Fire and rescue crews work in hills where the mobile network fails and there is no runway. They need an unmanned fixed-wing aircraft that takes off and lands vertically from a clearing, then circles for hours with a mesh radio and a camera. It travels in a van and is rigged by its two-person crew. The vehicles carry petrol and a charger. It flies in daylight and dark at 0 to 40 °C and lands on grass and gravel.

The maker is a small sheet-metal, machining and plastics-forming shop. It has no laminating room, and its lathe takes nothing longer than about a metre.

| Item | Target or limit |
|---|---|
| Volume | 40 a year |
| Payload | 3 kg; above the 1.2 kg radio and camera kit, fuel may give way |
| Take-off mass | 25 kg at most (legal class) |
| Endurance | 4 h at 25 m/s with the kit |
| Hover | 3 min per flight at full mass |
| Storage bay, rigged | 3.4 m span, 2.8 m length, 0.6 m height |
| Longest piece, taken apart | 2.5 m |
| Rigging | 15 min, hand tools |
| Loads | 3.8 g in flight, 3 g landing, factor 1.5 on yield |
| Radio | 137 x 112 x 42 mm plus cooling fins, four M3 on 74 x 86 mm, two aerials with a free view down |
| Cost aim | airframe parts €5,000 each, without bought drives and electronics; tooling €25,000 in all |

**Design reasoning**

## What four hours and three minutes ask for

At 25 kg the weight is 245 N. I take a lift-to-drag ratio of 10, so drag is 24.5 N. At 25 m/s that is 613 W, or about 940 W at the shaft with a 65% propeller. Four hours take 3.8 kWh.

Hovering needs far more power, briefly. Four 660 mm discs sweep 1.37 m². Ideal power is 245^1.5 / √(2 × 1.225 × 1.37) = 2.1 kW, and I allow 3.7 kW from the battery.

| Choice | Options | Decision |
|---|---|---|
| Cruise energy | Lithium packs at 154 Wh/kg: 25 kg. Petrol at 0.6 kg/kWh: 2.3 kg | Petrol engine; packs only for hover |
| Lift | Tilting rotors save motors but put pivots and locks in the thrust path. Fixed rotors add drag | Four fixed rotors, one pusher |
| Lift disc | 457 mm needs 660/457 = 1.44 times the ideal power | 660 mm |
| Wing joint | At the fuselage bolts: 296 N m. Just outside the booms: 127 N m | Outside the booms |
| Tail | A plane across both booms ties them together. Upright fins of this span reach 614 mm | Two separate fins, leaning in 40°, 540 mm high |
| Skins | Laminates are lighter but cannot be made here | Formed polycarbonate |

## Placing the rotors round the wing

The lift rotors stand at x 0 and 1,390 mm and 500 mm either side of the centreline. The rear discs start 70 mm behind the wing's trailing edge. Each boom carries two motors, two legs and a fin. Cone tip to fin measures 2,232 mm, or 2,490 mm from the front blade's tip when the blades lie along the boom, so it travels whole.

The packs go in the nose, which brings the estimated centre of gravity to x 670, 8% of the chord ahead of the estimated neutral point. The front rotors then carry (1,390 − 670)/1,390 = 52%, or 64 N each, against 110 N peak. The 4.5 litre tank is centred at x 667, so burning fuel hardly moves the balance.

## A wing that comes apart

The wing has 1.04 m² of area. At 3.8 g it lifts 932 N, of which each outer panel takes 281 N, centred 452 mm beyond the joint: 127 N m. The panel's 25.4 x 1 mm tube slides 200 mm into the centre tube. Its weakest section is beside the lock-screw hole, where 114 N m gives about 307 MPa. 7075 yields near 500 MPa, a factor of 1.6 on nominal stress. At the hole's edge a notch factor near 3 on the plain tube's 254 MPa gives about 760 MPa, past yield in a small spot. Ductile metal evens that out under a single load, but repeated loads could start a crack there, so the joint needs a fatigue test.

At the fuselage bolts the lift makes 296 N m, and the weight of boom and motors takes off 31 N m. On the 28.6 x 1.5 mm centre tube (821 mm³) that is 323 MPa, a factor of 1.55 before the skins help.

The skins are 1 mm thick and would buckle alone, so rigid foam webs run between them. Aluminium ribs at fuselage and booms reach through the lower skin, so the bolts clamp metal on metal.

## Booms and legs

A 3 g landing, shared by four legs, puts about 180 N on each. Just ahead of the boom's liner this makes 180 × 608 mm = 109 N m, or 129 MPa in the 31.75 x 1.2 mm tube. The liner carries the load past the 16 mm cable hole. The leg is a 4.76 mm blade, 16 mm wide at its foot. Taken at that width over 238 mm it buckles at about 450 N. If two legs land first, each takes 368 N. Counting the blade's taper, from 33 mm wide at the clamp, it buckles at about 760 N, a factor of 2.

## Drives

| Axis | Needs | Has |
|---|---|---|
| Lift rotor, direct drive | about 1.8 N m at 4,200 rpm in hover | 2.4 N m rated, 4 peak |
| Pusher, on the crank | 1.5 N m at 6,000 rpm, 2.1 while charging at 400 W | 2.5 N m rated |
| Aileron, 440 x 50 mm | 0.3 N m at 30 m/s, coefficient 0.5 | 1.0 N m rated, 2.1 stall |
| Ruddervator, 269 x 50 mm | 0.2 N m, same basis | the same servo |
| Throttle | 0.4 N m, estimate | the same servo |

Servo arms and horns are both 20 mm long, so the linkages work 1:1. The rotors run in the motors' own ball bearings.

## Keeping petrol away from plastic and current

Petrol crazes polycarbonate, so the tank bay is bent from 0.61 mm aluminium. A bulkhead, closed up to the lid, stands ahead of it, a plywood lid above and a plywood firewall behind. Cables run over the lid. Of the electrical units, only the sealed pump stands in the bay. Feed and return hoses drop from the tank's stopper to the pump; the vent leaves on the right, about 45 mm outboard of the muffler; whether vapour reaches the exhaust must be tested.

Two packs in series give 44.4 V, so hover draws 83 A; one pack's voltage would double that. Main current runs by cable through fuse, contactor and monitor, and bypasses the power board and the carrier board. Plugs at wing root and booms mate as the bolts go in. Motor controllers lie inside the booms on aluminium beds that lead their heat into the tube.

## How forty a year are made

| Pieces | Material | Process and what it asks |
|---|---|---|
| Wing, fin and nose skins | polycarbonate | Formed on open moulds, so each skin is half a section; routed openings |
| Ribs, webs, deck, lid, firewall | birch plywood | Laser; flat outlines |
| Wing stiffeners | rigid foam | Cut from sheet, slotted over the ribs |
| Spars, booms | 7075 tube | Sawn, drilled in jigs; the boom is too long for the lathe, so a formed point dresses its mouth |
| Hard ribs, bulkhead | 6061 | Milled, tool-radius corners |
| Pylons, motor saddles, leg clamps | 7075 | Milled |
| Body shells, rails, heat shield | 5052 | Laser and bend |
| Legs | 7075 | Laser |
| Control surfaces, nose strips | spruce | Sawn from bevelled strip |
| Hatch, pods, fairings, nose tip | ASA | Printed |
| Tank | HDPE | Rotationally moulded |

The cost aim decides the last but one: injection moulds for the covers would take much of the tooling money and serve only 40 sets a year. Motors, propellers, engine with starter-generator, servos, packs and most electronics are bought; the power board and the carrier board are our own.

## Building and servicing it

Bulkhead, longerons, rails, lid and body shells come first, then tank, firewall and engine. The deck follows with its electronics. Wing panels are closed after their ribs, webs and ailerons are in. Booms get liners, pylons and controllers before motors, legs and fins.

In the field 14 screws join the wing: four at the fuselage, four at each boom, one for each outer panel. Three screws free the firewall with the engine, and the tank slides out behind it. The nose slides forward after four screws.

## Check against the brief

| Target | Verdict |
|---|---|
| 40 a year | Not shown: no piece needs a laminating room, but the hours per aircraft must be worked out |
| 3 kg payload | To be tested with the mass, and only against fuel: 1.8 kg above the kit leaves about 1.5 kg of petrol |
| 25 kg | To be tested. The budget is 18.2 kg with the kit, without fuel. The pieces are estimated at 20.8 kg and cables at 0.9 kg, 3.5 kg over it; with 3.3 kg of fuel that is 25.0 kg, no margin |
| 4 h | To be tested; 3.3 kg at 0.57 kg/h gives 5.8 h, or 4.1 h with the generator at 400 W, before its losses |
| 3 min hover | To be tested; 80% of 8 Ah at 83 A gives 4.6 min |
| Storage bay | Met: 3.00 x 2.50 x 0.54 m in 3.4 x 2.8 x 0.6 m |
| Longest piece 2.5 m | Met: 2.49 m with the blades along the boom, 2.23 m with them turned across |
| 15 min rigging | To be tested |
| 3.8 g and 3 g | To be tested: tubes and legs pass on nominal stress, but the lock-screw hole's edge yields locally and needs a fatigue test; bonded joints, boom ribs, skins and clamps need a load test |
| Radio | Met: 137 x 112 mm, M3 on 74 x 86 mm; it hangs from four pillars in an open belly arch, aerials splayed 35° |
| Cost | Not costed; formed sheet, laser-cut ribs and printed covers serve it, but parts and moulds must be priced |
| 0 to 40 °C, dark, grass, gravel | Not shown: boom heat and skin expansion must be worked out, and the 4.76 mm thick feet need pads against sinking; lights and a thermal camera serve the dark |

Three weak spots stay open:

- **Weight.** Polycarbonate and aluminium use up the mass that laminates would save. Pieces must get lighter before release.
- **Pusher clearance.** An upright blade clears the ground by 19 mm, which a hard landing can use up. The starter-generator therefore holds the pusher level near the ground. Legs 40 mm longer would still fit the bay if landings show the need.
- **Balance.** Any other payload must keep the centre of gravity where it is.

design.py (build123d, millimetres) builds the pieces and their assembly, and ends with product, the parts list, where each made piece names the folder of its shop programs. Its other words: bodies: what moves as one, the first standing still; joins: how the copies of a body hold; joints: a tree, each at 0 in the pose drawn; loops: pins that close a linkage; cables: drawn only; order: each copy with the way it comes from, and how far; show: about six seconds of the product at work; yearly: how many are made in a year; spec: the ratings, loads, sizes and flows of such a product; drives: what moves each axis; tools: tool points with their payload; balances: it walks, flies, swims or balances. Part 1 of 4:

FILE: design.py
"""Hybrid VTOL fixed-wing aircraft: x aft from the front rotors, y to the right wing, z up from the feet."""

import functools
import math

from build123d import *


CUT = Mode.SUBTRACT
X, Y, Z = Vector(1, 0, 0), Vector(0, 1, 0), Vector(0, 0, 1)
SIDES = (-1, 1)  # left, right
BOND, SEAM, BUTT = 0.1, 0.18, 0.5  # glue lines on faces and between formed rims; the gap at a formed end
PLY, LEAD_IN = 3, 0.5
CLEAR = {3: 3.4, 4: 4.5, 5: 5.5, 6: 6.6}  # clearance holes
KEY_HOLE, COUNTERBORE = {5: 9, 6: 10.5}, 7.5
SMA = 6.35  # 1/4-36
PITCH = {3: 0.5, 4: 0.7, 5: 0.8, 6: 1.0, SMA: 0.706, 10: 1.5, 12: 1.0, 16: 1.0}

# Wing: its own x runs from the leading edge, its z from the flat underside
SPAN, WING_X, WING_Z = 3000, 595, 314
ROOT_CHORD, TIP_CHORD, JOINT_Y, JOINT_GAP = 395, 245, 520, 0.5
NOSE_RISE, THICKNESS, CREST, CHIN, STRAIGHT = 0.035, 0.117, 0.3, 0.17, 0.75  # Clark Y, in chords
SKIN, WING_WEDGE = 1, 0.24
TIP_Y = SPAN / 2 - PLY
SWEEP = math.degrees(math.atan((ROOT_CHORD - TIP_CHORD) / (SPAN / 2 - JOINT_Y)))
SPAR_X, SPAR_Z = 122, 17.5
CENTRE_SPAR_D, CENTRE_SPAR_WALL, OUTER_SPAR_D, OUTER_SPAR_WALL, JOINER = 28.575, 1.5, 25.4, 1.0, 200
JOINER_PLUG_D, JOINER_PLUG_L, LOCK_SEAT = 23.3, 12, 41
CENTRE_RIB_Y = (200, 350)
OUTER_RIB_Y = {"A": 740, "B": 930, "C": 1115, "D": 1400}  # outboard faces
WEB_AHEAD, TONGUE = 66, 100  # rear web to trailing edge; the tip web's reach into the spar
FOAM, MIDDLE_RIB_T, MIDDLE_RIB_Y = 3, 10, 23  # rigid foam that holds the skins against buckling up to 3.8 g
STIFFENER_X = {"A": (102, 142), "B": (72, 183), "C": (222,), "D": (270,)}  # in the centre wing
PANEL_STIFFENERS = {"A": (72, "D"), "B": (102, "C"), "C": (142, "C"), "D": (182, "C"), "E": (222, "C")}  # x, and the rib that each ends at
NOSE_STRIP_X = (1.2, 2.5, 6)  # the corners of the strip behind the leading edge's seam
HARD_RIB, HARD_FROM, HARD_TO, HARD_RAIL, BOLT_FLOOR, ROOT_LAND, LAND_RAMP = 12.7, 69, 262, 4, 9, 20, 5
ROOT_RIB_Y, WING_BOLT_X = 55, (82, 224)
DRAG_X, DRAG_Z, DRAG_D = 250, 16, 8
POWER_X, WAY_X, SIGNAL_X, LOOM_Z, WING_PLUG_D = 46, 55, 162, 20, 12  # connectors and cable ways
BOOM_PLUG, ROOT_PLUG, PLUG_RIM, PLUG_REACH = (42, 20), (20, 76), 3, 15  # blind-mate plugs: bodies, their rim round the nose, the nose's reach into the wing
TIP_LIGHT_X, TIP_LIGHT_Z, TIP_LIGHT, TIP_LEDS = 73, 14, (76, 15), 40

# Control surfaces: x aft from the hinge, y along it from the horn
FLAP_CHORD, FLAP_GAP, HINGE_PIN, PIN_DEPTH, PLATE = 50, 1, 3, 15, 3.04
AILERON_Y, AILERON_SPAN, AILERON_ROD, AILERON_THROW = 1190, 440, 68, 20
AILERON_SLOPE = WING_WEDGE / math.cos(math.radians(SWEEP))
HINGE_Z = SKIN + FLAP_CHORD * AILERON_SLOPE / 2
AILERON_SHROUD, RUDDER_SHROUD, RUDDER_WEB = 4, 3, 9  # skin edges and web ahead of the hinges
ARM, HORN_TANG = 20, (5, 21)  # servo arms and horns are equally long
SERVO_L, SERVO_W, SERVO_H, SERVO_SHAFT, SERVO_TOP, SERVO_LUGS, LUG_FACE = 36, 15, 33, 10, 5, 44, 14
COVER_T, COVER_BOSS, COVER_SCREW_X, COVER_SCREW_Y = 1.2, 6.5, (-109, -43), (-44, 10)
COVER_SCREWS = [(x, y) for x in COVER_SCREW_X for y in COVER_SCREW_Y]
LUG_HOLE, LUG_END, PILOT = 3.2, 3.3, 2.3  # PILOT: for 2.9 tapping screws in plastic
LINK, BALL_H = 20, 6  # ball link: eye to mouth, and across its collars

# Booms and lift units
BOOM_Y, BOOM_Z, BOOM_D, BOOM_WALL, BOOM_FROM, BOOM_TO = 500, 278, 31.75, 1.2, -28, 1888
BOOM_BORE = BOOM_D - 2 * BOOM_WALL
ROTOR_X, ROTOR_ANGLES = (0, 1390), (100, 159, 40, -12)
PYLON_X, PYLON_L, PYLON_D, PYLON_BORE, POST_L, POST_W, PYLON_BOLTS = (684, 808), 56, 36, 32, 36, 16, 20
BOOM_PLUG_X, BOOM_PLUG_D, TAIL_SCREW_X = WING_X + POWER_X, 16, 1870
PLUG_FLOOR, PLUG_SCREW_Z, FAIRING_W, COAX_HOLE = 20, 28, 25, 3.2
LINER_X, LINER_D, LINER_BORE, DOWEL_D, DOWEL_BORE = (590, 710), 29.2, 25.4, 4, 3.98
MOUNT_L, MOUNT_W, MOUNT_TOP, MOUNT_GAP, CLAMP_X, CLAMP_Y, BOSS_R = 56, 39, 20, 0.4, 23, 20.5, 5
CLAMP_SEAT, KEEL, KEEL_W, CLEVIS, CLEVIS_L, CLEVIS_W = 14, 19, 22, 40, 38, 12
KEY_D, KEY_SLEEVE = 7.938, 5.5  # a sleeve nut through the boom keeps each motor upright
LEG_T, LEG_W, FOOT_W, FOOT_X, LEG_TOP, LEG_BOLT_X, LEG_BOLT_Z = 4.76, 33, 16, -18, 21, 10, 34
KNOB_REACH, KNOB_R = LEG_BOLT_Z - KEEL - 0.5, 3
BRACKET_T, BRACKET_R, BRACKET_X, BRACKET_W, BRACKET_H = 1.52, 2, 47, 20, 38
MOTOR_D, MOTOR_H, MOTOR_PCD, LEAD_HOLE = 80, 42, 40, 14
HALL_X, HALL_Z, HALL_WAY = 40, (24, BRACKET_H), 3.175  # the Hall switch's lead goes through the bracket and along a groove in the saddle
PROP_D, PROP_HUB_D, PROP_HUB_H, PROP_PILOT = 660, 32, 11, 6
PROP_SCREWS = [(x, y) for x in (-8, 8) for y in (-6, 6)]  # on a 20 circle; index arm and blades fit only in line
INDEX_L, INDEX_W, MAGNET_AT, MAGNET_D = 104, 14, 44, 6
# blade stations: radius, chord, angle, thickness, height of the middle
LIFT_BLADE = [(10, 22, 0, 8, 5), (35, 28, 12, 7.5, 5.5), (60, 44, 20, 7, 7.5), (90, 58, 19, 6.5, 9), (130, 61, 15, 6, 9.5),
              (180, 54, 11, 5, 9.5), (230, 44, 8.5, 4.2, 9.5), (280, 32, 7, 3.4, 9.5), (312, 22, 6, 2.8, 9.5), (PROP_D / 2, 11, 6, 2.2, 9.5)]
CONE_L, SPIGOT_L = 44, 15
RING_BORE, RING_CORD, RING_AT, RING_GROOVE = 26, 2, 7, 2.5  # the O-ring that holds a cone in its boom
RING_LEAD, RING_LEAD_ANGLE, RING_LEAD_R = 0.4, 15, 2  # its lead-in at the boom's mouth (ISO 3601-2): a side, slope, and the blend into the bore
ESC_X, ESC_L, ESC_W, ESC_H, ESC_FLOOR, ESC_SCREWS = (100, 1290), 62, 22, 11, 9, 20

# Tails: x aft from the end of the boom, y along the span
TAIL_CANT, TAIL_SPAN, TAIL_ROOT, TAIL_LE, TAIL_TE = 40, 336, 22, (6, 120), (248, 272)
TAIL_THICKNESS, TAIL_WEDGE, TAIL_STRAIGHT = 0.1, 0.085, 0.6
TAIL_SWEEP = math.degrees(math.atan((TAIL_TE[1] - TAIL_TE[0]) / TAIL_SPAN))
RUDDER_Y, RUDDER_ROOT, RUDDER_ROD, RUDDER_THROW, TAIL_SERVO_RISE = 107, 43, 124, 25, 2
RUDDER_SLOPE = TAIL_WEDGE / math.cos(math.radians(TAIL_SWEEP))
RUDDER_TIP = (TAIL_SPAN - PLY - FLAP_GAP - RUDDER_Y) / math.cos(math.radians(TAIL_SWEEP))
TAIL_SPAR_X, TAIL_SPAR_D, TAIL_SPAR_WALL, TAIL_SPAR_FOOT = 147, 9.525, 1.2, 8
TAIL_RIB_Y = {"A": TAIL_ROOT + PLY, "B": 230, "C": TAIL_SPAN - PLY}  # outer faces
SERVO_RIB_T = 6.35
SLEEVE_L, SLEEVE_BORE, SLEEVE_THROAT, SLEEVE_STEP = 40, 25, 19.05, -12
POD_BORE, POD_TAPER, POD_LEAD_X = 27.6, 110, 84
POD_WALL, POD_LEAD_D = 2, 10
POD_POCKETS = (((46, 139), (TAIL_ROOT - POD_WALL, 0)), ((155, 212), (TAIL_ROOT, -3)))  # from x to x, and from y down to y
TAIL_LIGHT_X, TAIL_LIGHT_L, TAIL_LIGHT_SEAT = 105, 50, 14.5

# Fuselage rows: x, half width, half width of the flats, belly, lower chine, upper chine, back
NOSE_ROWS = [(-245, 13, 6, 206, 214, 230, 238), (-200, 31, 13, 186, 198, 244, 261), (-150, 45, 19, 170, 188, 258, 281), (-100, 56, 23, 159, 181, 270, 296),
             (0, 68, 28, 146, 175, 285, 317), (100, 73, 30, 141, 174, 295, 330), (250, 74, 31, 139, 174, 305, 343), (495, 74, 31, 138, 174, 314, 354)]
BODY_ROWS = [NOSE_ROWS[-1], (870, 71, 28, 146, 182, 314, 354)]
NOSE_X, SEAM_X, BODY_END = NOSE_ROWS[0][0], BODY_ROWS[0][0], BODY_ROWS[1][0]
SHELL, CHINE_R, RIDGE = 1.2, 4, 1.5  # RIDGE: the draft of back and belly
BODY_T, BODY_R = 0.61, 1.5  # the sheet round the tank, which neither petrol nor the muffler harms
EDGE_BREAK = 0.2  # brushed on to the open cut edges of body shells and heat shield
NOSE_AXIS_Z, NOSE_TIP_L, PROBE_D, PROBE_L, PROBE_SEAT = 222, 17, 9.525, 77, 20
NOSE_FRAME_X, STATIC_X, STATIC_Y = -88, -150, -10
BAY = [(285, 130), (305, 158), (335, 166), (SEAM_X + 5, 168)]  # the arch over the radio
WINDOWS, WINDOW_W, WINDOW_END = ((135, 215), (245, 295)), 36, 20
BULKHEAD_X, BULKHEAD_T, BULKHEAD_WEB, BULKHEAD_RIM = 485, 15.875, 2.5, 4.5
WEB_X = BULKHEAD_X + BULKHEAD_T - BULKHEAD_WEB
NOSE_SCREW_X, NOSE_SCREW_Z = 490, (190, 304)
FIREWALL_T, SHIELD_T, LONGERON_W, LONGERON_H, LID_T = 6, 0.38, 12.7, 12.7, PLY
FIREWALL_X, LONGERON_Z, LID_TOP = BODY_END - FIREWALL_T, WING_Z - LONGERON_H / 2, WING_Z - LONGERON_H - BOND
SHIELD_X, APRON_X, APRON_Z, APRON_W, APRON_R = BODY_END + SHIELD_T, 850, 141, 56, 1
KEEL_BAR, KEEL_SCREW_Z = (9.525, 11.112), 152
HATCH_END, HATCH_SCREW_X, HATCH_SEAT, FAIRING_END = 593, 546, 6, 634
STOP_X, STOP_D, ARMING_X, ARMING_D, PANEL_DOWN, PANEL_T = 519, 16, 577, 12, 22, 3  # on the hatch's right slope
RAIL_T, RAIL_R, RAIL_Y, RAIL_Z, RAIL_FROM, RAIL_TOP, RAIL_NOSE, FLANGE, TAB = 1.52, 2, 66, 205, 10, 298, 232, 14, 18
RAIL_BOLT_Y, RAIL_BOLT_Z, DECK_BOLT_X, DECK_BOLT_Y = 56, (222, 272, 288), (18, 150, 385, 470), 57
DECK_Z, DECK_END, DECK_W, DECK_NOSE_W, TONGUE_X, TONGUE_W = RAIL_Z + RAIL_T, 482, 124, 110, -150, 60
DECK_TOP = DECK_Z + PLY
# The packs in the nose bring the centre of gravity to x 670, 8% of the mean chord ahead of the neutral point, with the tank full or empty
PACK, PACK_X, PACK_PAD, STRAP_X, STRAP_W, STRAP_T = (165, 48, 64), -82, 3, (-56, 58), 20, 1.2
CHOCK_X, CHOCK_W, CHOCK_H = (24, 55), 21, 12
CHOCK_Y = RAIL_Y - RAIL_T - CHOCK_W / 2
# units on the deck: x, y, length, width, height
DECK_UNITS = {"Main fuse": (140, 0, 24, 60, 28), "Contactor": (181, -38, 42, 40, 58), "Battery monitor": (181, 38, 42, 20, 58), "Servo regulator": (358, -18, 28, 64, 16)}
FUSE_BLOCK, FUSE_Z, FUSE_SCREW_Y = (30, 88, 42), 271, 34  # on the bulkhead
POWER_BOARD, POWER_AT, POWER_HOLES, SPACER, BOARD_T = (88, 100), 420, (37, 43), 8, 1.6
CARRIER_BOARD, CARRIER_AT, CARRIER_HOLES, DAMPER, TRAY = (112, 100), 280, (50, 44), 10, (114, 102)
GNSS_X, CAMERA_X, RANGER_X, SENSOR_BOLT_Y, SENSOR_WAY_X, RADIO_WAY = -122, 175, 270, 12, 210, (359, 34)
RADIO_X, RADIO_Z, RADIO_W, PILLAR, AERIAL_AT, AERIAL_SPLAY = (345, 482), (145, DECK_Z - 20), 112, 20, (466, 46, 157.6), 35
TANK_X, TANK_ROW, TANK_WALL, TANK_R = (508.5, 826), (0, 66, 37, 160, 188, 280, 294), 2.5, 10
NECK_END, NECK_Z, NECK_D, NECK_BORE, NIPPLE_X, NIPPLE_APART, MANIFOLD = 836, 254, 38, 22, 846, 12, 26
CLUNK_X, CLUNK_D, CLUNK_L, VALVE_AT, VALVE_D = 530, 16, 26, (57, 197), 10
CRADLE_X, CRADLE_T, CRADLE_SQUEEZE = {"Front": 560, "Rear": 760}, 10, 2
TANK_PAD_W, TANK_PAD_Z, TANK_PAD_T = 96, (172, 284), 8
TANK_STOP_Y, TANK_STOP_Z, TANK_STOP_T, TANK_STOP_SQUEEZE = 42, (204, 240), 20, 2
DRAIN_X, DRAIN_Y, DRAIN_D, AIR_X, AIR_Z, AIR_D = 505, 24, 5, (520, 832), (205, 225, 245), 10  # the tank bay's drains, and its air holes on the right
# units on the firewall: y, z, width, height, depth; only the sealed pump, whose depth runs forward, is on the tank's side
# The ignition lies on its broad side, clear of the throttle linkage, which shakes with the engine
FIREWALL_UNITS = {"Generator controller": (59, 243, 20, 66, 50), "Engine computer": (0, 285, 60, 26, 24),
                  "Ignition module": (-56, 238, 30, 66, 20), "Fuel pump": (0, 185, 56, 50, -30)}
ENGINE_PLUG_X, ENGINE_PLUG_W, FIN_H = (846, 872, 888), 30, 14

# Engine
CRANK_Z, PLATE_X, PLATE_T, ENGINE_BOLTS, CYLINDER_X = 247, 945, 4.76, 30, 988
MOUNT_Y, MOUNT_Z, ISOLATOR, PILLAR_D, TOMMY_HOLE = 40, (187, 289), 15, 12.7, 3.2
PILLAR_X = SHIELD_X + ISOLATOR
GENERATOR_X, GENERATOR_D, PUSHER_X, PUSHER_HUB, PUSHER_ANGLE = 1030, 90, 1087, 18, 161
PUSHER_BLADE = [(8, 22, 35, 14, 9), (35, 24, 40, 10, 9), (70, 32, 35, 7, 9), (115, 35, 23, 5, 9), (160, 30, 17, 4, 9), (200, 20, 14, 2.6, 9), (228, 6, 12, 1.4, 9)]  # 12 inch pitch
THROTTLE_X, THROTTLE_Z, THROTTLE_ROD, THROTTLE_THROW, SHELF_BOLT_Y, SHELF_BOLT_Z = 925, 208, 62, 40, -38, (238, 254)


# ---------------------------------------------------------------- features and outlines

def rod(start, end, d, mode=Mode.ADD):
    """A round bar, or with CUT a hole, between two points."""
    way = Vector(end) - Vector(start)
    add(Solid.make_cylinder(d / 2, way.length, Plane(start, z_dir=way)), mode=mode)


def block(xs, ys, zs, mode=Mode.ADD, r=0):
    """A block between limits; r rounds its upright edges."""
    extrude(Pos(0, 0, min(zs)) * pane(xs, ys, r), abs(zs[1] - zs[0]), dir=Z, mode=mode)


def pane(xs, ys, r=0):
    with BuildSketch() as sketch:
        with Locations((sum(xs) / 2, sum(ys) / 2)):
            size = abs(xs[1] - xs[0]), abs(ys[1] - ys[0])
            RectangleRounded(*size, r) if r else Rectangle(*size)
    return sketch.sketch


def holes(points, d):
    with Locations(*points):
        Circle(d / 2, mode=CUT)


def grid(xs, ys):
    return [(x, y) for x in xs for y in ys]


def both(v):
    return -v, v


def polar(r, degrees):
    return r * math.cos(math.radians(degrees)), r * math.sin(math.radians(degrees))


def square_on(pcd):
    return [polar(pcd / 2, 45 + 90 * k) for k in range(4)]


def outline(*runs, at=Plane.XY):
    """The face inside runs of Bezier curves; every second run is taken backward, and lines close the gaps."""
    curves = [c for k, run in enumerate(runs) for c in ([c[::-1] for c in run[::-1]] if k % 2 else run)]
    edges = []
    for curve, after in zip(curves, curves[1:] + curves[:1]):
        edges.append(Edge.make_bezier(*curve) if len(curve) > 2 else Edge.make_line(*curve))
        if math.dist(curve[-1], after[0]) > 1e-6:
            edges.append(Edge.make_line(curve[-1], after[0]))
    return at * Face(Wire(edges))


def polygon(points, r=0, at=Plane.XY):
    face = Face(Wire.make_polygon(points))
    return at * (face.fillet_2d(r, face.vertices()) if r else face)


def at_y(y):
    return Plane((0, y, 0), x_dir=X, z_dir=-Y)


def at_x(x):
    return Plane((x, 0, 0), x_dir=Y, z_dir=X)


def mirrored(part, about=Plane.XZ):
    with BuildPart() as other:
        add(part.mirror(about))
    return other.part


def tube(d, wall, start, end):
    rod(start, end, d)
    rod(start, end, d - 2 * wall, CUT)


def lead_in(part, d, size=LEAD_IN):
    """Chamfers the round edges of that diameter."""
    chamfer([e for e in part.edges().filter_by(GeomType.CIRCLE) if abs(2 * e.radius - d) < 0.01], size)


def between(rows, x):
    """The row at x, on curves through the rows that never overshoot them."""
    rates = [[(v - u) / (b[0] - a[0]) for u, v in zip(a, b)] for a, b in zip(rows, rows[1:])]
    slopes = [rates[0], *([2 * p * q / (p + q) if p * q > 0 else 0 for p, q in zip(a, b)] for a, b in zip(rates, rates[1:])), rates[-1]]
    slopes[0] = [2 * p - q for p, q in zip(rates[0], slopes[1])]
    k = min(max(sum(r[0] <= x for r in rows) - 1, 0), len(rows) - 2)
    h = rows[k + 1][0] - rows[k][0]
    t = (x - rows[k][0]) / h
    return [(1 + 2 * t) * (1 - t) ** 2 * a + t * (1 - t) ** 2 * h * p + t * t * (3 - 2 * t) * b + t * t * (t - 1) * h * q
            for a, b, p, q in zip(rows[k], rows[k + 1], slopes[k], slopes[k + 1])]


# ---------------------------------------------------------------- wing

def quarter(nose, crest):
    """A quarter ellipse from a leading edge to where it runs level."""
    k = 0.5523
    return [nose, (nose[0], nose[1] + k * (crest[1] - nose[1])), (crest[0] - k * (crest[0] - nose[0]), crest[1]), crest]


def surface(lead, chord, rise, crest, edge, wedge, straight, inset, short):
    """One side of an aerofoil: elliptic nose, parabolic shoulder, straight run to the trailing edge."""
    top, edge, trail = (lead + CREST * chord, crest - inset), edge - inset, lead + chord
    knee = (lead + straight * chord, edge + wedge * chord * (1 - straight))
    return [quarter((lead + inset, rise), top), [top, (trail - (top[1] - edge) / wedge, top[1]), knee], [knee, (trail - short, edge + wedge * short)]]


def chord_at(y):
    return ROOT_CHORD - max(y - JOINT_Y, 0) * math.tan(math.radians(SWEEP))


def upper(chord, inset=0, short=0):
    return surface(0, chord, NOSE_RISE * chord, THICKNESS * chord, 2 * SKIN, WING_WEDGE, STRAIGHT, inset, short)


def lower(chord, inset=0, short=0):
    return [quarter((inset, NOSE_RISE * chord), (CHIN * chord, inset)), [(CHIN * chord, inset), (chord - short, inset)]]


def wing_room(y, inset=SKIN + BOND, short=10):
    return outline(upper(chord_at(y), inset, short), lower(chord_at(y), inset, short))


def wing_skin(side, stations):
    """The top skin's rims stand a glue line above the bottom skin."""
    sections = []
    for y in stations:
        chord = chord_at(y)
        section = outline(side(chord), side(chord, SKIN))
        if side is upper:
            section &= polygon([(-1, NOSE_RISE * chord + SEAM), (SKIN, NOSE_RISE * chord + SEAM), (chord, SKIN + SEAM), (chord, 60), (-1, 60)])
        sections.append(at_y(y) * section.face())
    return sections


CENTRE_PANEL, OUTER_PANEL = both(JOINT_Y), (JOINT_Y + JOINT_GAP, TIP_Y - BUTT)
PYLON_BOLT_X = [x - WING_X + d for x in PYLON_X for d in both(PYLON_BOLTS / 2)]
AILERON = Pos(chord_at(AILERON_Y) - FLAP_CHORD / math.cos(math.radians(SWEEP)), AILERON_Y, 0) * Rot(0, 0, SWEEP)
WING_SERVO_X = (-AILERON_ROD + SERVO_SHAFT - SERVO_L, -AILERON_ROD + SERVO_SHAFT)
SERVO_Y = (-SERVO_TOP - SERVO_H, -SERVO_TOP)
WING_LUG_X = [sum(WING_SERVO_X) / 2 + d for d in both(SERVO_LUGS / 2)]
SERVO_BAY = (WING_LUG_X[0] - 5, WING_LUG_X[1] + 5), (SERVO_Y[0] - 1, 4)
COVER = (COVER_SCREW_X[0] - 5, COVER_SCREW_X[1] + 5), (COVER_SCREW_Y[0] - 5, COVER_SCREW_Y[1] + 5)
CENTRE_TOP_HOLES = {11: grid(WING_BOLT_X, both(ROOT_RIB_Y)), 9.5: grid(PYLON_BOLT_X, both(BOOM_Y)), 8: grid([SPAR_X], both(BOOM_Y))}
ROOT_LANDS, BOOM_LANDS = [[x + d for d in both(ROOT_LAND / 2)] for x in WING_BOLT_X], [[x - WING_X + d for d in both(POST_L / 2)] for x in PYLON_X]
LAND_WINDOWS = [((max(x0 - LAND_RAMP, HARD_FROM) - 0.6, x1 + LAND_RAMP + 0.6), [side * y + d for d in both(HARD_RIB / 2 + 0.6)])
                for lands, y in ((ROOT_LANDS, ROOT_RIB_Y), (BOOM_LANDS, BOOM_Y)) for x0, x1 in lands for side in SIDES]
PLUG_WINDOWS = [([x + d for d in both(long / 2 - 1)], [y + d for d in both(wide / 2 - 1)])
                for x, y, (long, wide) in ((WAY_X, 0, ROOT_PLUG), (POWER_X, -BOOM_Y, BOOM_PLUG), (POWER_X, BOOM_Y, BOOM_PLUG))]


def aileron_bay():
    return AILERON * pane((-AILERON_SHROUD, 80), both(AILERON_SPAN / 2 + FLAP_GAP), 1.7)


def make_centre_top_skin():
    with BuildPart() as skin:
        loft(wing_skin(upper, CENTRE_PANEL), ruled=True)
        with BuildSketch():
            for d, points in CENTRE_TOP_HOLES.items():
                with Locations(*points):
                    Circle(d / 2)
        extrude(amount=60, mode=CUT)
    return skin.part


def make_centre_bottom_skin():
    with BuildPart() as skin:
        loft(wing_skin(lower, CENTRE_PANEL), ruled=True)
        with BuildSketch():
            add([pane(*window, 1.7) for window in LAND_WINDOWS + PLUG_WINDOWS])
        extrude(amount=10, both=True, mode=CUT)
    return skin.part


def make_right_top_skin():
    with BuildPart() as skin:
        loft(wing_skin(upper, OUTER_PANEL), ruled=True)
        extrude(aileron_bay(), 60, both=True, mode=CUT)
    return skin.part


def make_right_bottom_skin():
    with BuildPart() as skin:
        loft(wing_skin(lower, OUTER_PANEL), ruled=True)
        extrude(aileron_bay(), 10, both=True, mode=CUT)
        with BuildSketch():
            with Locations(AILERON):
                add(pane(*SERVO_BAY, 1.7))
                with Locations(*COVER_SCREWS):
                    Circle(COVER_BOSS / 2 + 0.3)
        extrude(amount=10, both=True, mode=CUT)
    return skin.part


def make_left_top_skin():
    return mirrored(make_right_top_skin())


def make_left_bottom_skin():
    return mirrored(make_right_bottom_skin())


def make_centre_spar():
    with BuildPart() as spar:
        tube(CENTRE_SPAR_D, CENTRE_SPAR_WALL, (0, -JOINT_Y, 0), (0, JOINT_Y, 0))
        lead_in(spar, CENTRE_SPAR_D - 2 * CENTRE_SPAR_WALL)
        for y in both(BOOM_Y):
            rod((0, y, 0), (0, y, CENTRE_SPAR_D), CLEAR[4], CUT)
    return spar.part


def make_outer_spar():  # its inner end is the joiner
    with BuildPart() as spar:
        tube(OUTER_SPAR_D, OUTER_SPAR_WALL, (0, JOINT_Y - JOINER, 0), (0, OUTER_RIB_Y["C"], 0))
        lead_in(spar, OUTER_SPAR_D)
        rod((0, BOOM_Y, 0), (0, BOOM_Y, OUTER_SPAR_D), CLEAR[4], CUT)
    return spar.part


def make_joiner_plug():
    """Bonded in the joiner; the lock screw draws it up against the centre spar's bore, the way the lift bears"""
    with BuildPart() as plug:
        Cylinder(JOINER_PLUG_D / 2, JOINER_PLUG_L)
        lead_in(plug, JOINER_PLUG_D)
        rod((-JOINER_PLUG_D, 0, 0), (JOINER_PLUG_D, 0, 0), 4, CUT)  # M4
    return plug.part


def hard_rib(bolts, bolt, lands):
    """An aluminium hardpoint: a frame round the spar, with seats for the bolt heads and key holes above them.
    Its lands reach through the skin, so that the bolts clamp metal on metal"""
    with BuildPart() as rib:
        with BuildSketch():
            add(wing_room(0))
            for x0, x1 in lands:
                Polygon((x0, 0), (x1, 0), (x1 + 2 * LAND_RAMP, 2 * (SKIN + BOND)), (x0 - 2 * LAND_RAMP, 2 * (SKIN + BOND)), align=None)
            add(pane((HARD_FROM, HARD_TO), (0, 60)), mode=Mode.INTERSECT)
            holes([(SPAR_X, SPAR_Z)], CENTRE_SPAR_D + BOND)
            for xs in ((HARD_FROM + HARD_RAIL, SPAR_X - 17), (SPAR_X + 18, DRAG_X - 9)):
                window = (wing_room(0, SKIN + HARD_RAIL) & pane(xs, (BOLT_FLOOR, 60))).face()
                add(window.fillet_2d(3.4, [v for v in window.vertices() if min(abs(v.X - x) for x in xs) < 0.01]), mode=CUT)
            holes([(DRAG_X, DRAG_Z)], DRAG_D + BOND)
        extrude(amount=HARD_RIB / 2, both=True)
        lead_in(rib, CENTRE_SPAR_D + BOND)
        for x in bolts:
            rod((x, 0, 0), (x, BOLT_FLOOR, 0), CLEAR[bolt], CUT)
            rod((x, BOLT_FLOOR, 0), (x, 60, 0), KEY_HOLE[bolt], CUT)
    return rib.part


def make_root_rib():
    return hard_rib(WING_BOLT_X, 6, ROOT_LANDS)


def make_boom_rib():
    with BuildPart() as rib:
        add(hard_rib(PYLON_BOLT_X, 5, BOOM_LANDS))
        rod((SPAR_X, SPAR_Z, 0), (SPAR_X, 60, 0), CLEAR[4], CUT)  # the outer panel's lock screw
        rod((SPAR_X, LOCK_SEAT, 0), (SPAR_X, 60, 0), COUNTERBORE, CUT)
        for x in PYLON_X:
            rod((x - WING_X, 0, 0), (x - WING_X, BOLT_FLOOR, 0), DOWEL_D + 0.1, CUT)
    return rib.part


RIB_NOSE, CENTRE_RIB_END = NOSE_STRIP_X[-1] + BOND, ROOT_CHORD - WEB_AHEAD - PLY - BOND
CROSSING_Z = 14  # ribs are slotted down to it, and stiffeners up to it


def wing_rib(y, xs, openings, slots=(), thickness=PLY):
    """A rib from x to x, with round openings (x, height, diameter) and slots for the stiffeners"""
    with BuildPart() as rib:
        with BuildSketch():
            add(wing_room(y))
            add(pane(xs, (0, 60)), mode=Mode.INTERSECT)
            for x, z, d in openings:
                holes([(x, z)], d)
            for x in slots:
                add(pane([x + d for d in both(FOAM / 2 + BOND)], (CROSSING_Z, 60)), mode=CUT)
        extrude(amount=thickness)
    return rib.part


CENTRE_SPAR_HOLE, OUTER_SPAR_HOLE = (SPAR_X, SPAR_Z, CENTRE_SPAR_D + 2 * BOND), (SPAR_X, SPAR_Z, OUTER_SPAR_D + 2 * BOND)
PLUG_HOLE = (SIGNAL_X, LOOM_Z, WING_PLUG_D + 2 * BOND)


def make_centre_rib():
    return wing_rib(0, (RIB_NOSE, CENTRE_RIB_END), [(WAY_X - 3, LOOM_Z, 24), CENTRE_SPAR_HOLE, (SIGNAL_X, 22, 24), (202, 21, 22), (246, 17, 20)], sum(STIFFENER_X.values(), ()))


def make_middle_rib():
    """Rigid foam, under the top skin between the root ribs."""
    return wing_rib(0, (HARD_FROM + 1, CENTRE_RIB_END), [CENTRE_SPAR_HOLE, (SIGNAL_X, 22, 24), (202, 21, 22), (246, 17, 16)], thickness=MIDDLE_RIB_T)


def make_end_rib():
    return wing_rib(0, (0, CENTRE_RIB_END), [CENTRE_SPAR_HOLE, PLUG_HOLE, (DRAG_X, DRAG_Z, DRAG_D + 0.3)])


def make_panel_rib():
    return wing_rib(OUTER_PANEL[0] + 2 * PLY, (0, ROOT_CHORD), [OUTER_SPAR_HOLE, PLUG_HOLE, (DRAG_X, DRAG_Z, DRAG_D + 0.2)], thickness=2 * PLY)


def make_wing_rib(letter):
    y = OUTER_RIB_Y[letter]
    chord = chord_at(y)
    ways = [OUTER_SPAR_HOLE, (SIGNAL_X, 0.052 * chord, 0.06 * chord)] if letter != "D" else [(SPAR_X + 16, 14, 14)]
    end = chord - (WEB_AHEAD + PLY + BOND) / math.cos(math.radians(SWEEP))
    return wing_rib(y, (RIB_NOSE, end), [(0.13 * chord, 0.055 * chord, 0.06 * chord), *ways], [x for x, last in PANEL_STIFFENERS.values() if letter < last])


def tip_plate(inset):
    with BuildPart() as plate:
        with BuildSketch():
            add(wing_room(TIP_Y, inset, 10 if inset else 0))
            with Locations((TIP_LIGHT_X, TIP_LIGHT_Z)):
                RectangleRounded(TIP_LIGHT[0] + 2 * BOND, TIP_LIGHT[1] + 2 * BOND, 5, mode=CUT)
        extrude(amount=PLY)
    return plate.part


def make_tip_rib():
    return tip_plate(SKIN + BOND)


def make_tip_cap():
    return tip_plate(0)


def strip(length, low, high):
    """A plywood web from x = 0 to length, its height going from low to high"""
    with BuildPart() as web:
        with BuildSketch():
            Polygon((0, 0), (length, 0), (length, high), (0, low), align=None)
        extrude(amount=PLY)
    return web.part


def wing_heights(x, y):
    """The inside of the bottom and of the top skin."""
    box = (wing_room(y) & pane((x, x + 0.01), (0, 60))).bounding_box()
    return box.min.Y, box.max.Y


def wing_depth(x, y):
    low, high = wing_heights(x, y)
    return high - low


def stiffener(xs, stations, ribs):
    """A foam web from skin to skin that fits at each of xs; its slots hold the ribs in place and square"""
    tops = [(y, min(wing_heights(x + d, y)[1] for x in xs for d in both(FOAM / 2))) for y in stations]
    with BuildPart() as web:
        with BuildSketch():
            Polygon((stations[0], SKIN + BOND), (stations[-1], SKIN + BOND), *tops[::-1], align=None)
            for y in ribs:
                add(pane((y - PLY - BOND, y + BOND), (0, CROSSING_Z + BOND)), mode=CUT)
        extrude(amount=FOAM)
    return web.part


def make_stiffener(letter):
    return stiffener(STIFFENER_X[letter], (ROOT_RIB_Y + HARD_RIB / 2 + BOND, BOOM_Y - HARD_RIB / 2 - BOND), CENTRE_RIB_Y)


def make_panel_stiffener(letter):
    x, last = PANEL_STIFFENERS[letter]
    ribs = [y for name, y in OUTER_RIB_Y.items() if name < last]
    return stiffener([x], (OUTER_PANEL[0] + 2 * PLY + BOND, *ribs, OUTER_RIB_Y[last] - PLY - BOND), ribs)


CENTRE_STRIP_L, PANEL_STRIP_Y = 2 * (JOINT_Y - PLY - BOND), (OUTER_PANEL[0] + 2 * PLY + BUTT, TIP_Y - PLY - BUTT)
PANEL_STRIP_L, PANEL_STRIP_AT = PANEL_STRIP_Y[1] - PANEL_STRIP_Y[0], sum(PANEL_STRIP_Y) / 2


def nose_section(y):
    """It fills the nose at that station; its origin is on the seam."""
    sides = [[(x, round(z - NOSE_RISE * chord_at(y), 1)) for z in wing_heights(x, y)] for x in NOSE_STRIP_X]
    return [low for low, _ in sides] + [high for _, high in sides[::-1]]


def nose_strip(y, length):
    """Both skins are bonded to it behind the leading edge's seam"""
    with BuildPart() as moulding:
        extrude(polygon(nose_section(y), at=at_y(0)), length / 2, both=True)
    return moulding.part


def make_centre_nose_strip():
    return nose_strip(0, CENTRE_STRIP_L)


def make_panel_nose_strip():
    return nose_strip(TIP_Y, PANEL_STRIP_L)


WEB_H, AILERON_WEB_H = (WEB_AHEAD * slope - 2 * BOND for slope in (WING_WEDGE, AILERON_SLOPE))
AILERON_WEB_Y = (-667, 295)


def make_centre_web():
    return strip(2 * JOINT_Y, WEB_H, WEB_H)


def make_aileron_web():
    return strip(AILERON_WEB_Y[1] - AILERON_WEB_Y[0], AILERON_WEB_H, AILERON_WEB_H)


def make_tip_web():
    """It carries the spar on to the tip; its tongue is bonded in the tube"""
    start, end = OUTER_RIB_Y["C"] + BOND, OUTER_RIB_Y["D"] - PLY - BOND
    half = OUTER_SPAR_D / 2 - OUTER_SPAR_WALL - 2 * BOND
    with BuildPart() as web:
        add(strip(end - start, wing_depth(SPAR_X, start) - BOND, wing_depth(SPAR_X, end) - BOND))
        block((-TONGUE, 0), [SPAR_Z - SKIN - BOND + d for d in both(half)], (0, PLY))
    return web.part


def hinge_rib(front, half, slope, below):
    """The plate that closes the end of a flap's bay and takes its pin; half: the room above the hinge"""
    end = FLAP_CHORD - 14
    with BuildPart() as rib:
        with BuildSketch():
            Polygon((front, -half + below * front), (end, -half + below * end), (end, half - slope * end), (front, half - slope * front), align=None)
            holes([(0, 0)], HINGE_PIN + 0.1)
        extrude(amount=PLATE / 2, both=True)
    return rib.part


def make_aileron_hinge():
    return hinge_rib(FLAP_CHORD - WEB_AHEAD + BOND, HINGE_Z - SKIN - BOND, AILERON_SLOPE, 0)


def make_rudder_hinge():
    return hinge_rib(-RUDDER_WEB + BOND, FLAP_CHORD * RUDDER_SLOPE - BOND, RUDDER_SLOPE, RUDDER_SLOPE)


def flap_section(half, edge):
    """A bevelled strip whose nose turns inside the skins; edge: the height of the trailing edge."""
    return [(0, half), polar(half - 0.2, 150), polar(half - 0.2, 210), (0, -half), (FLAP_CHORD, edge - SKIN), (FLAP_CHORD, edge + SKIN)]


AILERON_SECTION = flap_section(HINGE_Z, SKIN - HINGE_Z)
RUDDER_SECTION = flap_section(SKIN + FLAP_CHORD * RUDDER_SLOPE, 0)
HORN_SLOT = 3.175


def flap(section, start, end, mitre=0):
    with BuildPart() as piece:
        extrude(polygon(section, at=at_y(start)), end - start + 10, dir=Y)
        split(bisect_by=Plane((0, end, 0), z_dir=(*polar(1, 90 + mitre), 0)), keep=Keep.BOTTOM)
        with BuildSketch():
            with Locations((sum(HORN_TANG) / 2, 0)):
                SlotCenterToCenter(HORN_TANG[1] - HORN_TANG[0], HORN_SLOT)
        extrude(amount=10, both=True, mode=CUT)
        rod((0, start, 0), (0, start + PIN_DEPTH + 1, 0), HINGE_PIN + 0.1, CUT)
        rod((0, end + 1, 0), (0, end - PIN_DEPTH - 1, 0), HINGE_PIN + 0.1, CUT)
    return piece.part


def make_aileron():
    return flap(AILERON_SECTION, *both(AILERON_SPAN / 2))


def make_ruddervator():
    return flap(RUDDER_SECTION, -RUDDER_ROOT, RUDDER_TIP, TAIL_SWEEP)


def make_horn():
    """y runs from the hinge to the eye, which is tapped M3 for the ball."""
    front, back = HORN_TANG
    with BuildPart() as horn:
        with BuildSketch():
            with Locations((0, ARM)):
                Circle(4.5)
            Polygon((front, -1.5), (back, -1.5), (back, 8), (3.2, ARM + 3.1), (-3.4, ARM - 2.9), (front, 8), align=None)
            holes([(0, ARM)], 3)
        extrude(amount=PLATE / 2, both=True)
    return horn.part


def make_servo_doubler():
    with BuildPart() as doubler:
        with BuildSketch():
            add(pane(*COVER, 4))
            add(pane(*SERVO_BAY, 1.7), mode=CUT)
            holes(COVER_SCREWS, 3)  # M3
        extrude(amount=PLATE)
    return doubler.part


def make_right_servo_cover():
    """The servo lies flush in it, on two posts."""
    with BuildPart() as cover:
        block(*COVER, (-COVER_T, 0), r=4)
        for x, y in COVER_SCREWS:
            rod((x, y, 0), (x, y, SKIN + BOND), COVER_BOSS)
            rod((x, y, -COVER_T), (x, y, SKIN + BOND), CLEAR[3], CUT)
        block((WING_LUG_X[0] - 4, WING_LUG_X[1] + 4), (-LUG_FACE - 9, -LUG_FACE), (0, HINGE_Z + 5))
        block((WING_SERVO_X[0] - 0.3, WING_SERVO_X[1] + 0.3), (SERVO_Y[0] - 0.3, 3), (-COVER_T, 20), CUT)
        for x in WING_LUG_X:
            rod((x, -LUG_FACE, HINGE_Z), (x, -LUG_FACE - 9, HINGE_Z), PILOT, CUT)
    return cover.part


def make_left_servo_cover():
    return mirrored(make_right_servo_cover())


# ---------------------------------------------------------------- booms and lift units

BOOM_MOUTH, RING_LEAD_L = BOOM_BORE + 2 * RING_LEAD, RING_LEAD / math.tan(math.radians(RING_LEAD_ANGLE))


def make_boom():
    """Its front mouth is wider than the cone's O-ring, which goes in with silicone grease."""
    with BuildPart() as boom:
        tube(BOOM_D, BOOM_WALL, (BOOM_FROM, 0, 0), (BOOM_TO, 0, 0))
        add(Solid.make_cone(BOOM_MOUTH / 2, BOOM_BORE / 2, RING_LEAD_L, at_x(BOOM_FROM)), mode=CUT)
        fillet(boom.edges().filter_by(GeomType.CIRCLE).filter_by_position(Axis.X, BOOM_FROM + RING_LEAD, BOOM_FROM + RING_AT), RING_LEAD_R)
        for x, way, d in BOOM_HOLES:
            rod((x, 0, 0), Vector(x, 0, 0) + way * BOOM_D, d, CUT)
    return boom.part


LINER_HOLES = [(BOOM_PLUG_X, Z, BOOM_PLUG_D), (BOOM_PLUG_X, -Z, COAX_HOLE), (PYLON_X[0], Z, DOWEL_D + 0.1)]
BOOM_HOLES = [*((x, Z, LEAD_HOLE) for x in ROTOR_X), *((x, Y * s, KEY_SLEEVE + 0.1) for x in ROTOR_X for s in SIDES), *((x + d, -Z, CLEAR[3]) for x in ESC_X for d in both(ESC_SCREWS)),
              *LINER_HOLES, (PYLON_X[1], Z, DOWEL_D + 0.1), (TAIL_SCREW_X, Z, 4.2)]
PYLON_H, PYLON_THREAD = WING_Z - BOOM_Z, 13


def make_boom_liner():
    """Bonded in the boom, it carries the front rotor's moment past the cable hole and into the pylon"""
    with BuildPart() as liner:
        tube(LINER_D, (LINER_D - LINER_BORE) / 2, X * LINER_X[0], X * LINER_X[1])
        lead_in(liner, LINER_D)
        for x, way, d in LINER_HOLES:
            rod((x, 0, 0), X * x + way * BOOM_D, d, CUT)
    return liner.part


def make_pylon_spacer():
    """The black sleeve between the pylons."""
    with BuildPart() as spacer:
        Cylinder(PYLON_D / 2, PYLON_X[1] - PYLON_X[0] - PYLON_L - 4 * BOND)
        Hole(BOOM_D / 2 + 2 * BOND)
        lead_in(spacer, BOOM_D + 4 * BOND)
    return spacer.part


def make_pylon():
    """A sleeve bonded on the boom, with a post up to the wing; z is the boom's axis, y points up.
    A dowel through the post sets its station and roll on the boom, and the boom's place under the wing."""
    with BuildPart() as pylon:
        Cylinder(PYLON_D / 2, PYLON_L)
        with BuildSketch() as post:
            Circle(PYLON_D / 2)
            add(pane(both(POST_W / 2), (0, PYLON_H)))
            fillet([v for v in post.vertices() if 0 < v.Y < PYLON_H - 1], 8.5)
            fillet(post.vertices().group_by(Axis.Y)[-1], 1)
        extrude(amount=POST_L / 2, both=True)
        Hole(PYLON_BORE / 2)
        lead_in(pylon, PYLON_BORE)
        rod((0, 0, 0), (0, PYLON_H, 0), DOWEL_BORE, CUT)
        for z in both(PYLON_BOLTS / 2):
            rod((0, PYLON_H, z), (0, PYLON_H - PYLON_THREAD - 3, z), 5, CUT)
    return pylon.part


CLAMP_SCREWS = grid(both(CLAMP_X), both(CLAMP_Y))
MOTOR_SEAT = MOUNT_TOP - 4


def mount_plan():
    with BuildSketch() as plan:
        RectangleRounded(MOUNT_L, 2 * (CLAMP_Y + BOSS_R), BOSS_R - 0.5)
        add([pane(both(CLAMP_X - BOSS_R), (side * MOUNT_W / 2, side * MOUNT_W), 5) for side in SIDES], mode=CUT)
    return plan.sketch


def boom_seat():
    """The half bore, and the half-round notches that the heads of key sleeve and key screw stand in."""
    rod((-MOUNT_L, 0, 0), (MOUNT_L, 0, 0), BOOM_D + 0.05, CUT)
    rod((0, -MOUNT_W, 0), (0, MOUNT_W, 0), KEY_D, CUT)


def make_motor_saddle():
    with BuildPart() as saddle:
        extrude(Pos(0, 0, MOUNT_GAP) * mount_plan(), MOUNT_TOP - MOUNT_GAP, dir=Z)
        boom_seat()
        block(both(MOUNT_L), both(HALL_WAY / 2), (MOUNT_TOP - 2, MOUNT_TOP), CUT)
        Hole(LEAD_HOLE / 2)
        with Locations(*CLAMP_SCREWS):
            Hole(2)  # M4
        for x, y in square_on(MOTOR_PCD):  # the motor's base: four M4 on a 40 circle
            rod((x, y, 0), (x, y, MOTOR_SEAT), COUNTERBORE, CUT)
            rod((x, y, 0), (x, y, MOUNT_TOP), CLEAR[4], CUT)
    return saddle.part


LEG_SLOT, LEG_HOLE = LEG_T + 0.2, 4.2


def make_leg_clamp():
    with BuildPart() as clamp:
        extrude(Pos(0, 0, -CLAMP_SEAT) * mount_plan(), CLAMP_SEAT - MOUNT_GAP, dir=Z)
        block(both(MOUNT_L / 2), both(KEEL_W / 2), (-KEEL, -CLAMP_SEAT))
        block(both(CLEVIS_L / 2), both(CLEVIS_W / 2), (-CLEVIS, -KEEL), r=2)
        block(both(MOUNT_L), both(LEG_SLOT / 2), (-CLEVIS, -LEG_TOP + 0.2), CUT)
        boom_seat()
        with Locations(*CLAMP_SCREWS):
            Hole(CLEAR[4] / 2)
        for x in both(LEG_BOLT_X):
            rod((x, -CLEVIS_W, -LEG_BOLT_Z), (x, 0, -LEG_BOLT_Z), LEG_HOLE, CUT)
            rod((x, 0, -LEG_BOLT_Z), (x, CLEVIS_W, -LEG_BOLT_Z), 4, CUT)  # M4
    return clamp.part


def make_leg(knob):
    """A blade; y is the height from the boom's axis. Its slot slips over a fixed pin, and the knob's screw, at x = knob, goes through its hole."""
    foot = FOOT_W / 2 - BOOM_Z
    with BuildPart() as leg:
        with BuildSketch():
            with BuildLine():
                Polyline((FOOT_X - FOOT_W / 2, foot), (-LEG_W / 2, -CLEVIS), (-LEG_W / 2, -LEG_TOP), (LEG_W / 2, -LEG_TOP), (LEG_W / 2, -CLEVIS), (FOOT_X + FOOT_W / 2, foot))
                ThreePointArc((FOOT_X + FOOT_W / 2, foot), (FOOT_X, -BOOM_Z), (FOOT_X - FOOT_W / 2, foot))
            make_face()
            holes(grid(both(LEG_BOLT_X), [-LEG_BOLT_Z]), LEG_HOLE)
            add(pane([d - knob for d in both(LEG_HOLE / 2)], (-LEG_BOLT_Z, 0)), mode=CUT)
        extrude(amount=LEG_T / 2, both=True)
    return leg.part

def make_release_knob():
    """The head of the thumb screw that clamps a leg; the screw is locked in its M4 thread, and it turns clear of the clamp's keel."""
    with BuildPart() as knob:
        with BuildSketch():
            add(polygon([polar(KNOB_REACH + KNOB_R, 120 * k) for k in range(3)], KNOB_R))
            holes([(0, 0)], 4)
        extrude(amount=LEG_T / 2, both=True)
    return knob.part


def make_sensor_bracket():
    """It lies under the motor, and holds the Hall switch that parks the blades."""
    with BuildPart() as bracket:
        with BuildSketch(at_y(BRACKET_W / 2)) as side:
            Polygon((0, 0), (-BRACKET_X, 0), (-BRACKET_X, BRACKET_H), (BRACKET_T - BRACKET_X, BRACKET_H), (BRACKET_T - BRACKET_X, BRACKET_T), (0, BRACKET_T), align=None)
            fillet([v for v in side.vertices() if v.X < -1 and v.Y < 1], BRACKET_R + BRACKET_T)
            fillet([v for v in side.vertices() if v.X < -1 and abs(v.Y - BRACKET_T) < 0.01], BRACKET_R)
        extrude(amount=BRACKET_W)
        block(both(MOUNT_W / 2), both(MOUNT_W / 2), (0, BRACKET_T), r=4)
        Hole(LEAD_HOLE / 2)
        rod((-HALL_X, 0, 0), (-HALL_X, 0, BRACKET_T), HALL_WAY, CUT)
        with Locations(*square_on(MOTOR_PCD)):
            Hole(CLEAR[4] / 2)
    return bracket.part


def blade(stations, hand):
    """Sections along x; with hand 1 the leading edge is toward +y."""
    sections = []
    for k in range(17):
        r, chord, angle, thick, height = between(stations, stations[0][0] + (stations[-1][0] - stations[0][0]) * k / 16)
        nose, tail, edge = 0.42 * chord, -0.58 * chord, min(0.5, thick / 4)
        back = [(nose, 0), (nose, 0.75 * thick), (0.1 * chord, 1.0 * thick), (tail, edge)]
        face = [(nose, 0), (nose, -0.4 * thick), (0.1 * chord, -0.25 * thick), (tail, -edge)]
        turn = lambda curve: [(hand * (u * math.cos(a) - v * math.sin(a)), height + u * math.sin(a) + v * math.cos(a)) for a in [math.radians(angle)] for u, v in curve]
        sections.append(outline([turn(back)], [turn(face)], at=at_x(r)))
    return sections


def propeller(stations, hand, hub_d, hub_h, bore):
    with BuildPart() as one:
        loft(blade(stations, hand))
    with BuildPart() as whole:
        with PolarLocations(0, 2):
            add(one.part)
        rod((0, 0, hub_h), (0, 0, 2 * hub_h), hub_d + 1, CUT)
        rod((0, 0, 0), (0, 0, hub_h), hub_d)
        Hole(bore / 2)
    return whole.part


def make_lift_propeller(hand):
    with BuildPart() as prop:
        add(propeller(LIFT_BLADE, hand, PROP_HUB_D, PROP_HUB_H, PROP_PILOT + 0.1))
        with Locations(*PROP_SCREWS):
            Hole(3.2 / 2)
    return prop.part


def make_propeller_cap():
    with BuildPart() as cap:
        with BuildSketch():
            Circle(PROP_HUB_D / 2 - 1)
            holes([(0, 0)], PROP_PILOT + 0.3)
            holes(PROP_SCREWS, CLEAR[3])
        extrude(amount=PLATE)
    return cap.part


def make_index_arm():
    """It lies under the blades; a magnet in each end, south pole down, passes over the Hall switch when they point along the boom."""
    with BuildPart() as arm:
        with BuildSketch():
            SlotOverall(INDEX_L, INDEX_W)
            Circle(PROP_HUB_D / 2)
            holes([(0, 0)], PROP_PILOT + 0.3)
            holes(PROP_SCREWS, CLEAR[3])
            holes(grid(both(MAGNET_AT), [0]), MAGNET_D + 2 * BOND)
        extrude(amount=PLATE)
    return arm.part


CONE_R = (CONE_L ** 2 + (BOOM_D / 2 - 2) ** 2) / (BOOM_D - 4)  # a tangent ogive, cut off where it is 4 across


def make_boom_cone():
    with BuildPart() as cone:
        with BuildSketch(Plane.XZ):
            with BuildLine():
                Polyline((2, CONE_L), (0, CONE_L), (0, -SPIGOT_L), (BOOM_BORE / 2 - 0.6, -SPIGOT_L), (BOOM_BORE / 2 - BOND, 0.5 - SPIGOT_L), (BOOM_BORE / 2 - BOND, 0), (BOOM_D / 2, 0))
                RadiusArc((BOOM_D / 2, 0), (2, CONE_L), -CONE_R)
            make_face()
        revolve(axis=Axis.Z)
        revolve(Plane.XZ * pane((RING_BORE / 2, BOOM_D), [d - RING_AT for d in both(RING_GROOVE / 2)]), Axis.Z, mode=CUT)
    return cone.part


def make_controller_bed():
    """Laid in heat-sink paste, it leads the motor controller's heat into the boom. It goes in from the tube's end with the loom attached;
    a cord draws the loom up to the boom plug, in which its contacts latch, and the motor's leads plug in under the saddle"""
    with BuildPart() as bed:
        with BuildSketch(Plane.YZ):
            Circle(BOOM_BORE / 2 - BOND)
            add(pane(both(ESC_W / 2), (-BOOM_D, -ESC_FLOOR)), mode=Mode.INTERSECT)
        extrude(amount=ESC_L / 2, both=True)
        with Locations(*grid(both(ESC_SCREWS), [0])):
            Hole(3 / 2)
    return bed.part


def make_plug_fairing():
    """It holds the boom's connector, ahead of the front pylon; origin on the boom's axis at the connector."""
    sleeve, post = (PYLON_X[0] - length / 2 - BOOM_PLUG_X - 0.3 for length in (PYLON_L, POST_L))
    with BuildPart() as fairing:
        rod((-12, 0, 0), (sleeve, 0, 0), PYLON_D + 1)
        extrude(polygon([(-36, 12), (sleeve, 12), (sleeve, 15), (post, 15), (post, PYLON_H - 0.3), (-24, PYLON_H - 0.3), (-36, 18)], at=at_y(0)), FAIRING_W / 2, both=True)
        rod((0, 0, 0), (0, 0, -PYLON_D / 2 - 3), 11)
        rod((-40, 0, 0), (sleeve, 0, 0), BOOM_D + 0.4, CUT)
        rod((sleeve, 0, 0), (post, 0, 0), PYLON_D + 0.6, CUT)
        block(*(both(v / 2 + 0.2) for v in BOOM_PLUG), (PLUG_FLOOR, PYLON_H), CUT, 2)
        rod((0, 0, 0), (0, 0, PYLON_H), BOOM_PLUG_D + 0.4, CUT)
        rod((0, -FAIRING_W, PLUG_SCREW_Z), (0, FAIRING_W, PLUG_SCREW_Z), CLEAR[3], CUT)
        rod((0, 0, 0), (0, 0, -PYLON_D), 6.4, CUT)  # SMA socket
    return fairing.part


# ---------------------------------------------------------------- tails

def tail_edges(y):
    return [a + (b - a) * y / TAIL_SPAN for a, b in (TAIL_LE, TAIL_TE)]


def tail_side(y, side=1, inset=0, short=0):
    lead, trail = tail_edges(y)
    run = surface(lead, trail - lead, 0, TAIL_THICKNESS * (trail - lead) / 2, SKIN, TAIL_WEDGE, TAIL_STRAIGHT, inset, short)
    return [[(x, z * side) for x, z in curve] for curve in run]


def tail_room(y, inset=SKIN + BOND, short=15, at=Plane.XY):
    return outline(*(tail_side(y, side, inset, short) for side in SIDES), at=at)


TAIL_PANEL = (TAIL_ROOT + BUTT / 2, TAIL_SPAN - PLY - BUTT / 2)
RUDDER = Pos(tail_edges(RUDDER_Y)[1] - FLAP_CHORD / math.cos(math.radians(TAIL_SWEEP)), RUDDER_Y, 0) * Rot(0, 0, -TAIL_SWEEP)
TAIL_SERVO_X = (-RUDDER_ROD - SERVO_SHAFT, -RUDDER_ROD - SERVO_SHAFT + SERVO_L)
TAIL_LUG_X = [sum(TAIL_SERVO_X) / 2 + d for d in both(SERVO_LUGS / 2)]
FLAT_LUG_Y, FLAT_LUG_SEAT = -LUG_FACE - SERVO_RIB_T / 2, TAIL_SERVO_RISE - 1
TAIL_WEB_Y = (-80, 219)


def rudder_bay():
    return RUDDER * pane((-RUDDER_SHROUD, 80), (-RUDDER_ROOT - FLAP_GAP, TAIL_SPAN), 1.7)


def tail_window():
    """The servo comes out through it, lugs and all."""
    body = pane((TAIL_SERVO_X[0] - 1.5, TAIL_SERVO_X[1] + 1.5), (SERVO_Y[0] - 1.5, 4), 1.7)
    return RUDDER * (body + pane((TAIL_LUG_X[0] - LUG_END - 1, TAIL_LUG_X[1] + LUG_END + 1), [FLAT_LUG_Y + d for d in both(LUG_END + 1.2)], 1.7))


def tail_skin(window):
    with BuildPart() as skin:
        loft([outline(tail_side(y), tail_side(y, inset=SKIN), at=at_y(y)) for y in TAIL_PANEL], ruled=True)
        split(bisect_by=Plane.XY.offset(SEAM / 2))
        extrude(rudder_bay(), 20, both=True, mode=CUT)
        if window:
            extrude(tail_window(), 20, both=True, mode=CUT)
    return skin.part


def make_right_inner_skin():
    return tail_skin(True)


def make_left_outer_skin():
    return tail_skin(False)


def make_left_inner_skin():
    return mirrored(tail_skin(True), Plane.XY)


def make_right_outer_skin():
    return mirrored(tail_skin(False), Plane.XY)


def make_tail_rib(letter):
    y = TAIL_RIB_Y[letter]
    end = tail_edges(y - PLY)[1] - (FLAP_CHORD + RUDDER_WEB + PLY + BOND) / math.cos(math.radians(TAIL_SWEEP))
    with BuildPart() as rib:
        with BuildSketch():
            add(tail_room(y))
            if letter != "A":
                add(pane((0, end), both(20)), mode=Mode.INTERSECT)
            if letter != "C":
                holes([(TAIL_SPAR_X, 0)], TAIL_SPAR_D + 2 * BOND)
            if letter == "A":
                holes([(POD_LEAD_X, 0)], POD_LEAD_D)
        extrude(amount=PLY)
    return rib.part


SERVO_RIB_PLANE = Plane(RUDDER * at_y(-LUG_FACE).location)
SERVO_RIB_SPAR = (TAIL_SPAR_X - (SERVO_RIB_PLANE.origin + SERVO_RIB_PLANE.z_dir * SERVO_RIB_T / 2).X) / math.cos(math.radians(TAIL_SWEEP))
SERVO_RIB_HOLE = 10.2  # the spar crosses it at the sweep's angle


def make_servo_rib():
    """Square to the hinge; the servo lies in its notch and is screwed to its edge"""
    room = Solid.make_loft([tail_room(y, at=at_y(y)).outer_wire() for y in TAIL_PANEL], ruled=True)
    section = SERVO_RIB_PLANE.to_local_coords((room & SERVO_RIB_PLANE * pane(both(300), both(30))).face())
    with BuildPart() as rib:
        with BuildSketch():
            add(section)
            add(pane((-300, -RUDDER_WEB - PLY - BOND), both(20)), mode=Mode.INTERSECT)
            add(pane((TAIL_SERVO_X[0] - 0.3, TAIL_SERVO_X[1] + 0.3), (TAIL_SERVO_RISE - SERVO_W / 2 - 0.2, 20)), mode=CUT)
            add(pane((TAIL_LUG_X[0] - LUG_END - 0.5, TAIL_LUG_X[1] + LUG_END + 0.5), (FLAT_LUG_SEAT, 20)), mode=CUT)
            holes([(SERVO_RIB_SPAR, 0)], SERVO_RIB_HOLE)
        extrude(amount=SERVO_RIB_T)
        for x in TAIL_LUG_X:  # M3
            rod((x, FLAT_LUG_SEAT, SERVO_RIB_T / 2), (x, -20, SERVO_RIB_T / 2), 3, CUT)
    return rib.part


TAIL_WEB_H = 2 * ((FLAP_CHORD + RUDDER_WEB) * RUDDER_SLOPE - BOND)
TIP_PIN = (RUDDER * Pos(0, RUDDER_TIP, 0)).position, Vector(*polar(1, 90 - TAIL_SWEEP), 0)


def make_tail_web():
    return strip(TAIL_WEB_Y[1] - TAIL_WEB_Y[0], TAIL_WEB_H, TAIL_WEB_H)


def make_tail_cap():
    """It closes the tip and takes the ruddervator's outer pin."""
    plane, (point, way) = at_y(TAIL_SPAN), TIP_PIN
    with BuildPart() as cap:
        extrude(tail_room(TAIL_SPAN - PLY, 0, 0), PLY, dir=Z)
        rod(plane.to_local_coords(point), plane.to_local_coords(point + way * 10), HINGE_PIN + 0.1, CUT)
    return cap.part


def make_tail_spar():
    with BuildPart() as spar:
        tube(TAIL_SPAR_D, TAIL_SPAR_WALL, (0, -TAIL_SPAR_FOOT, 0), (0, TAIL_RIB_Y["B"], 0))
    return spar.part
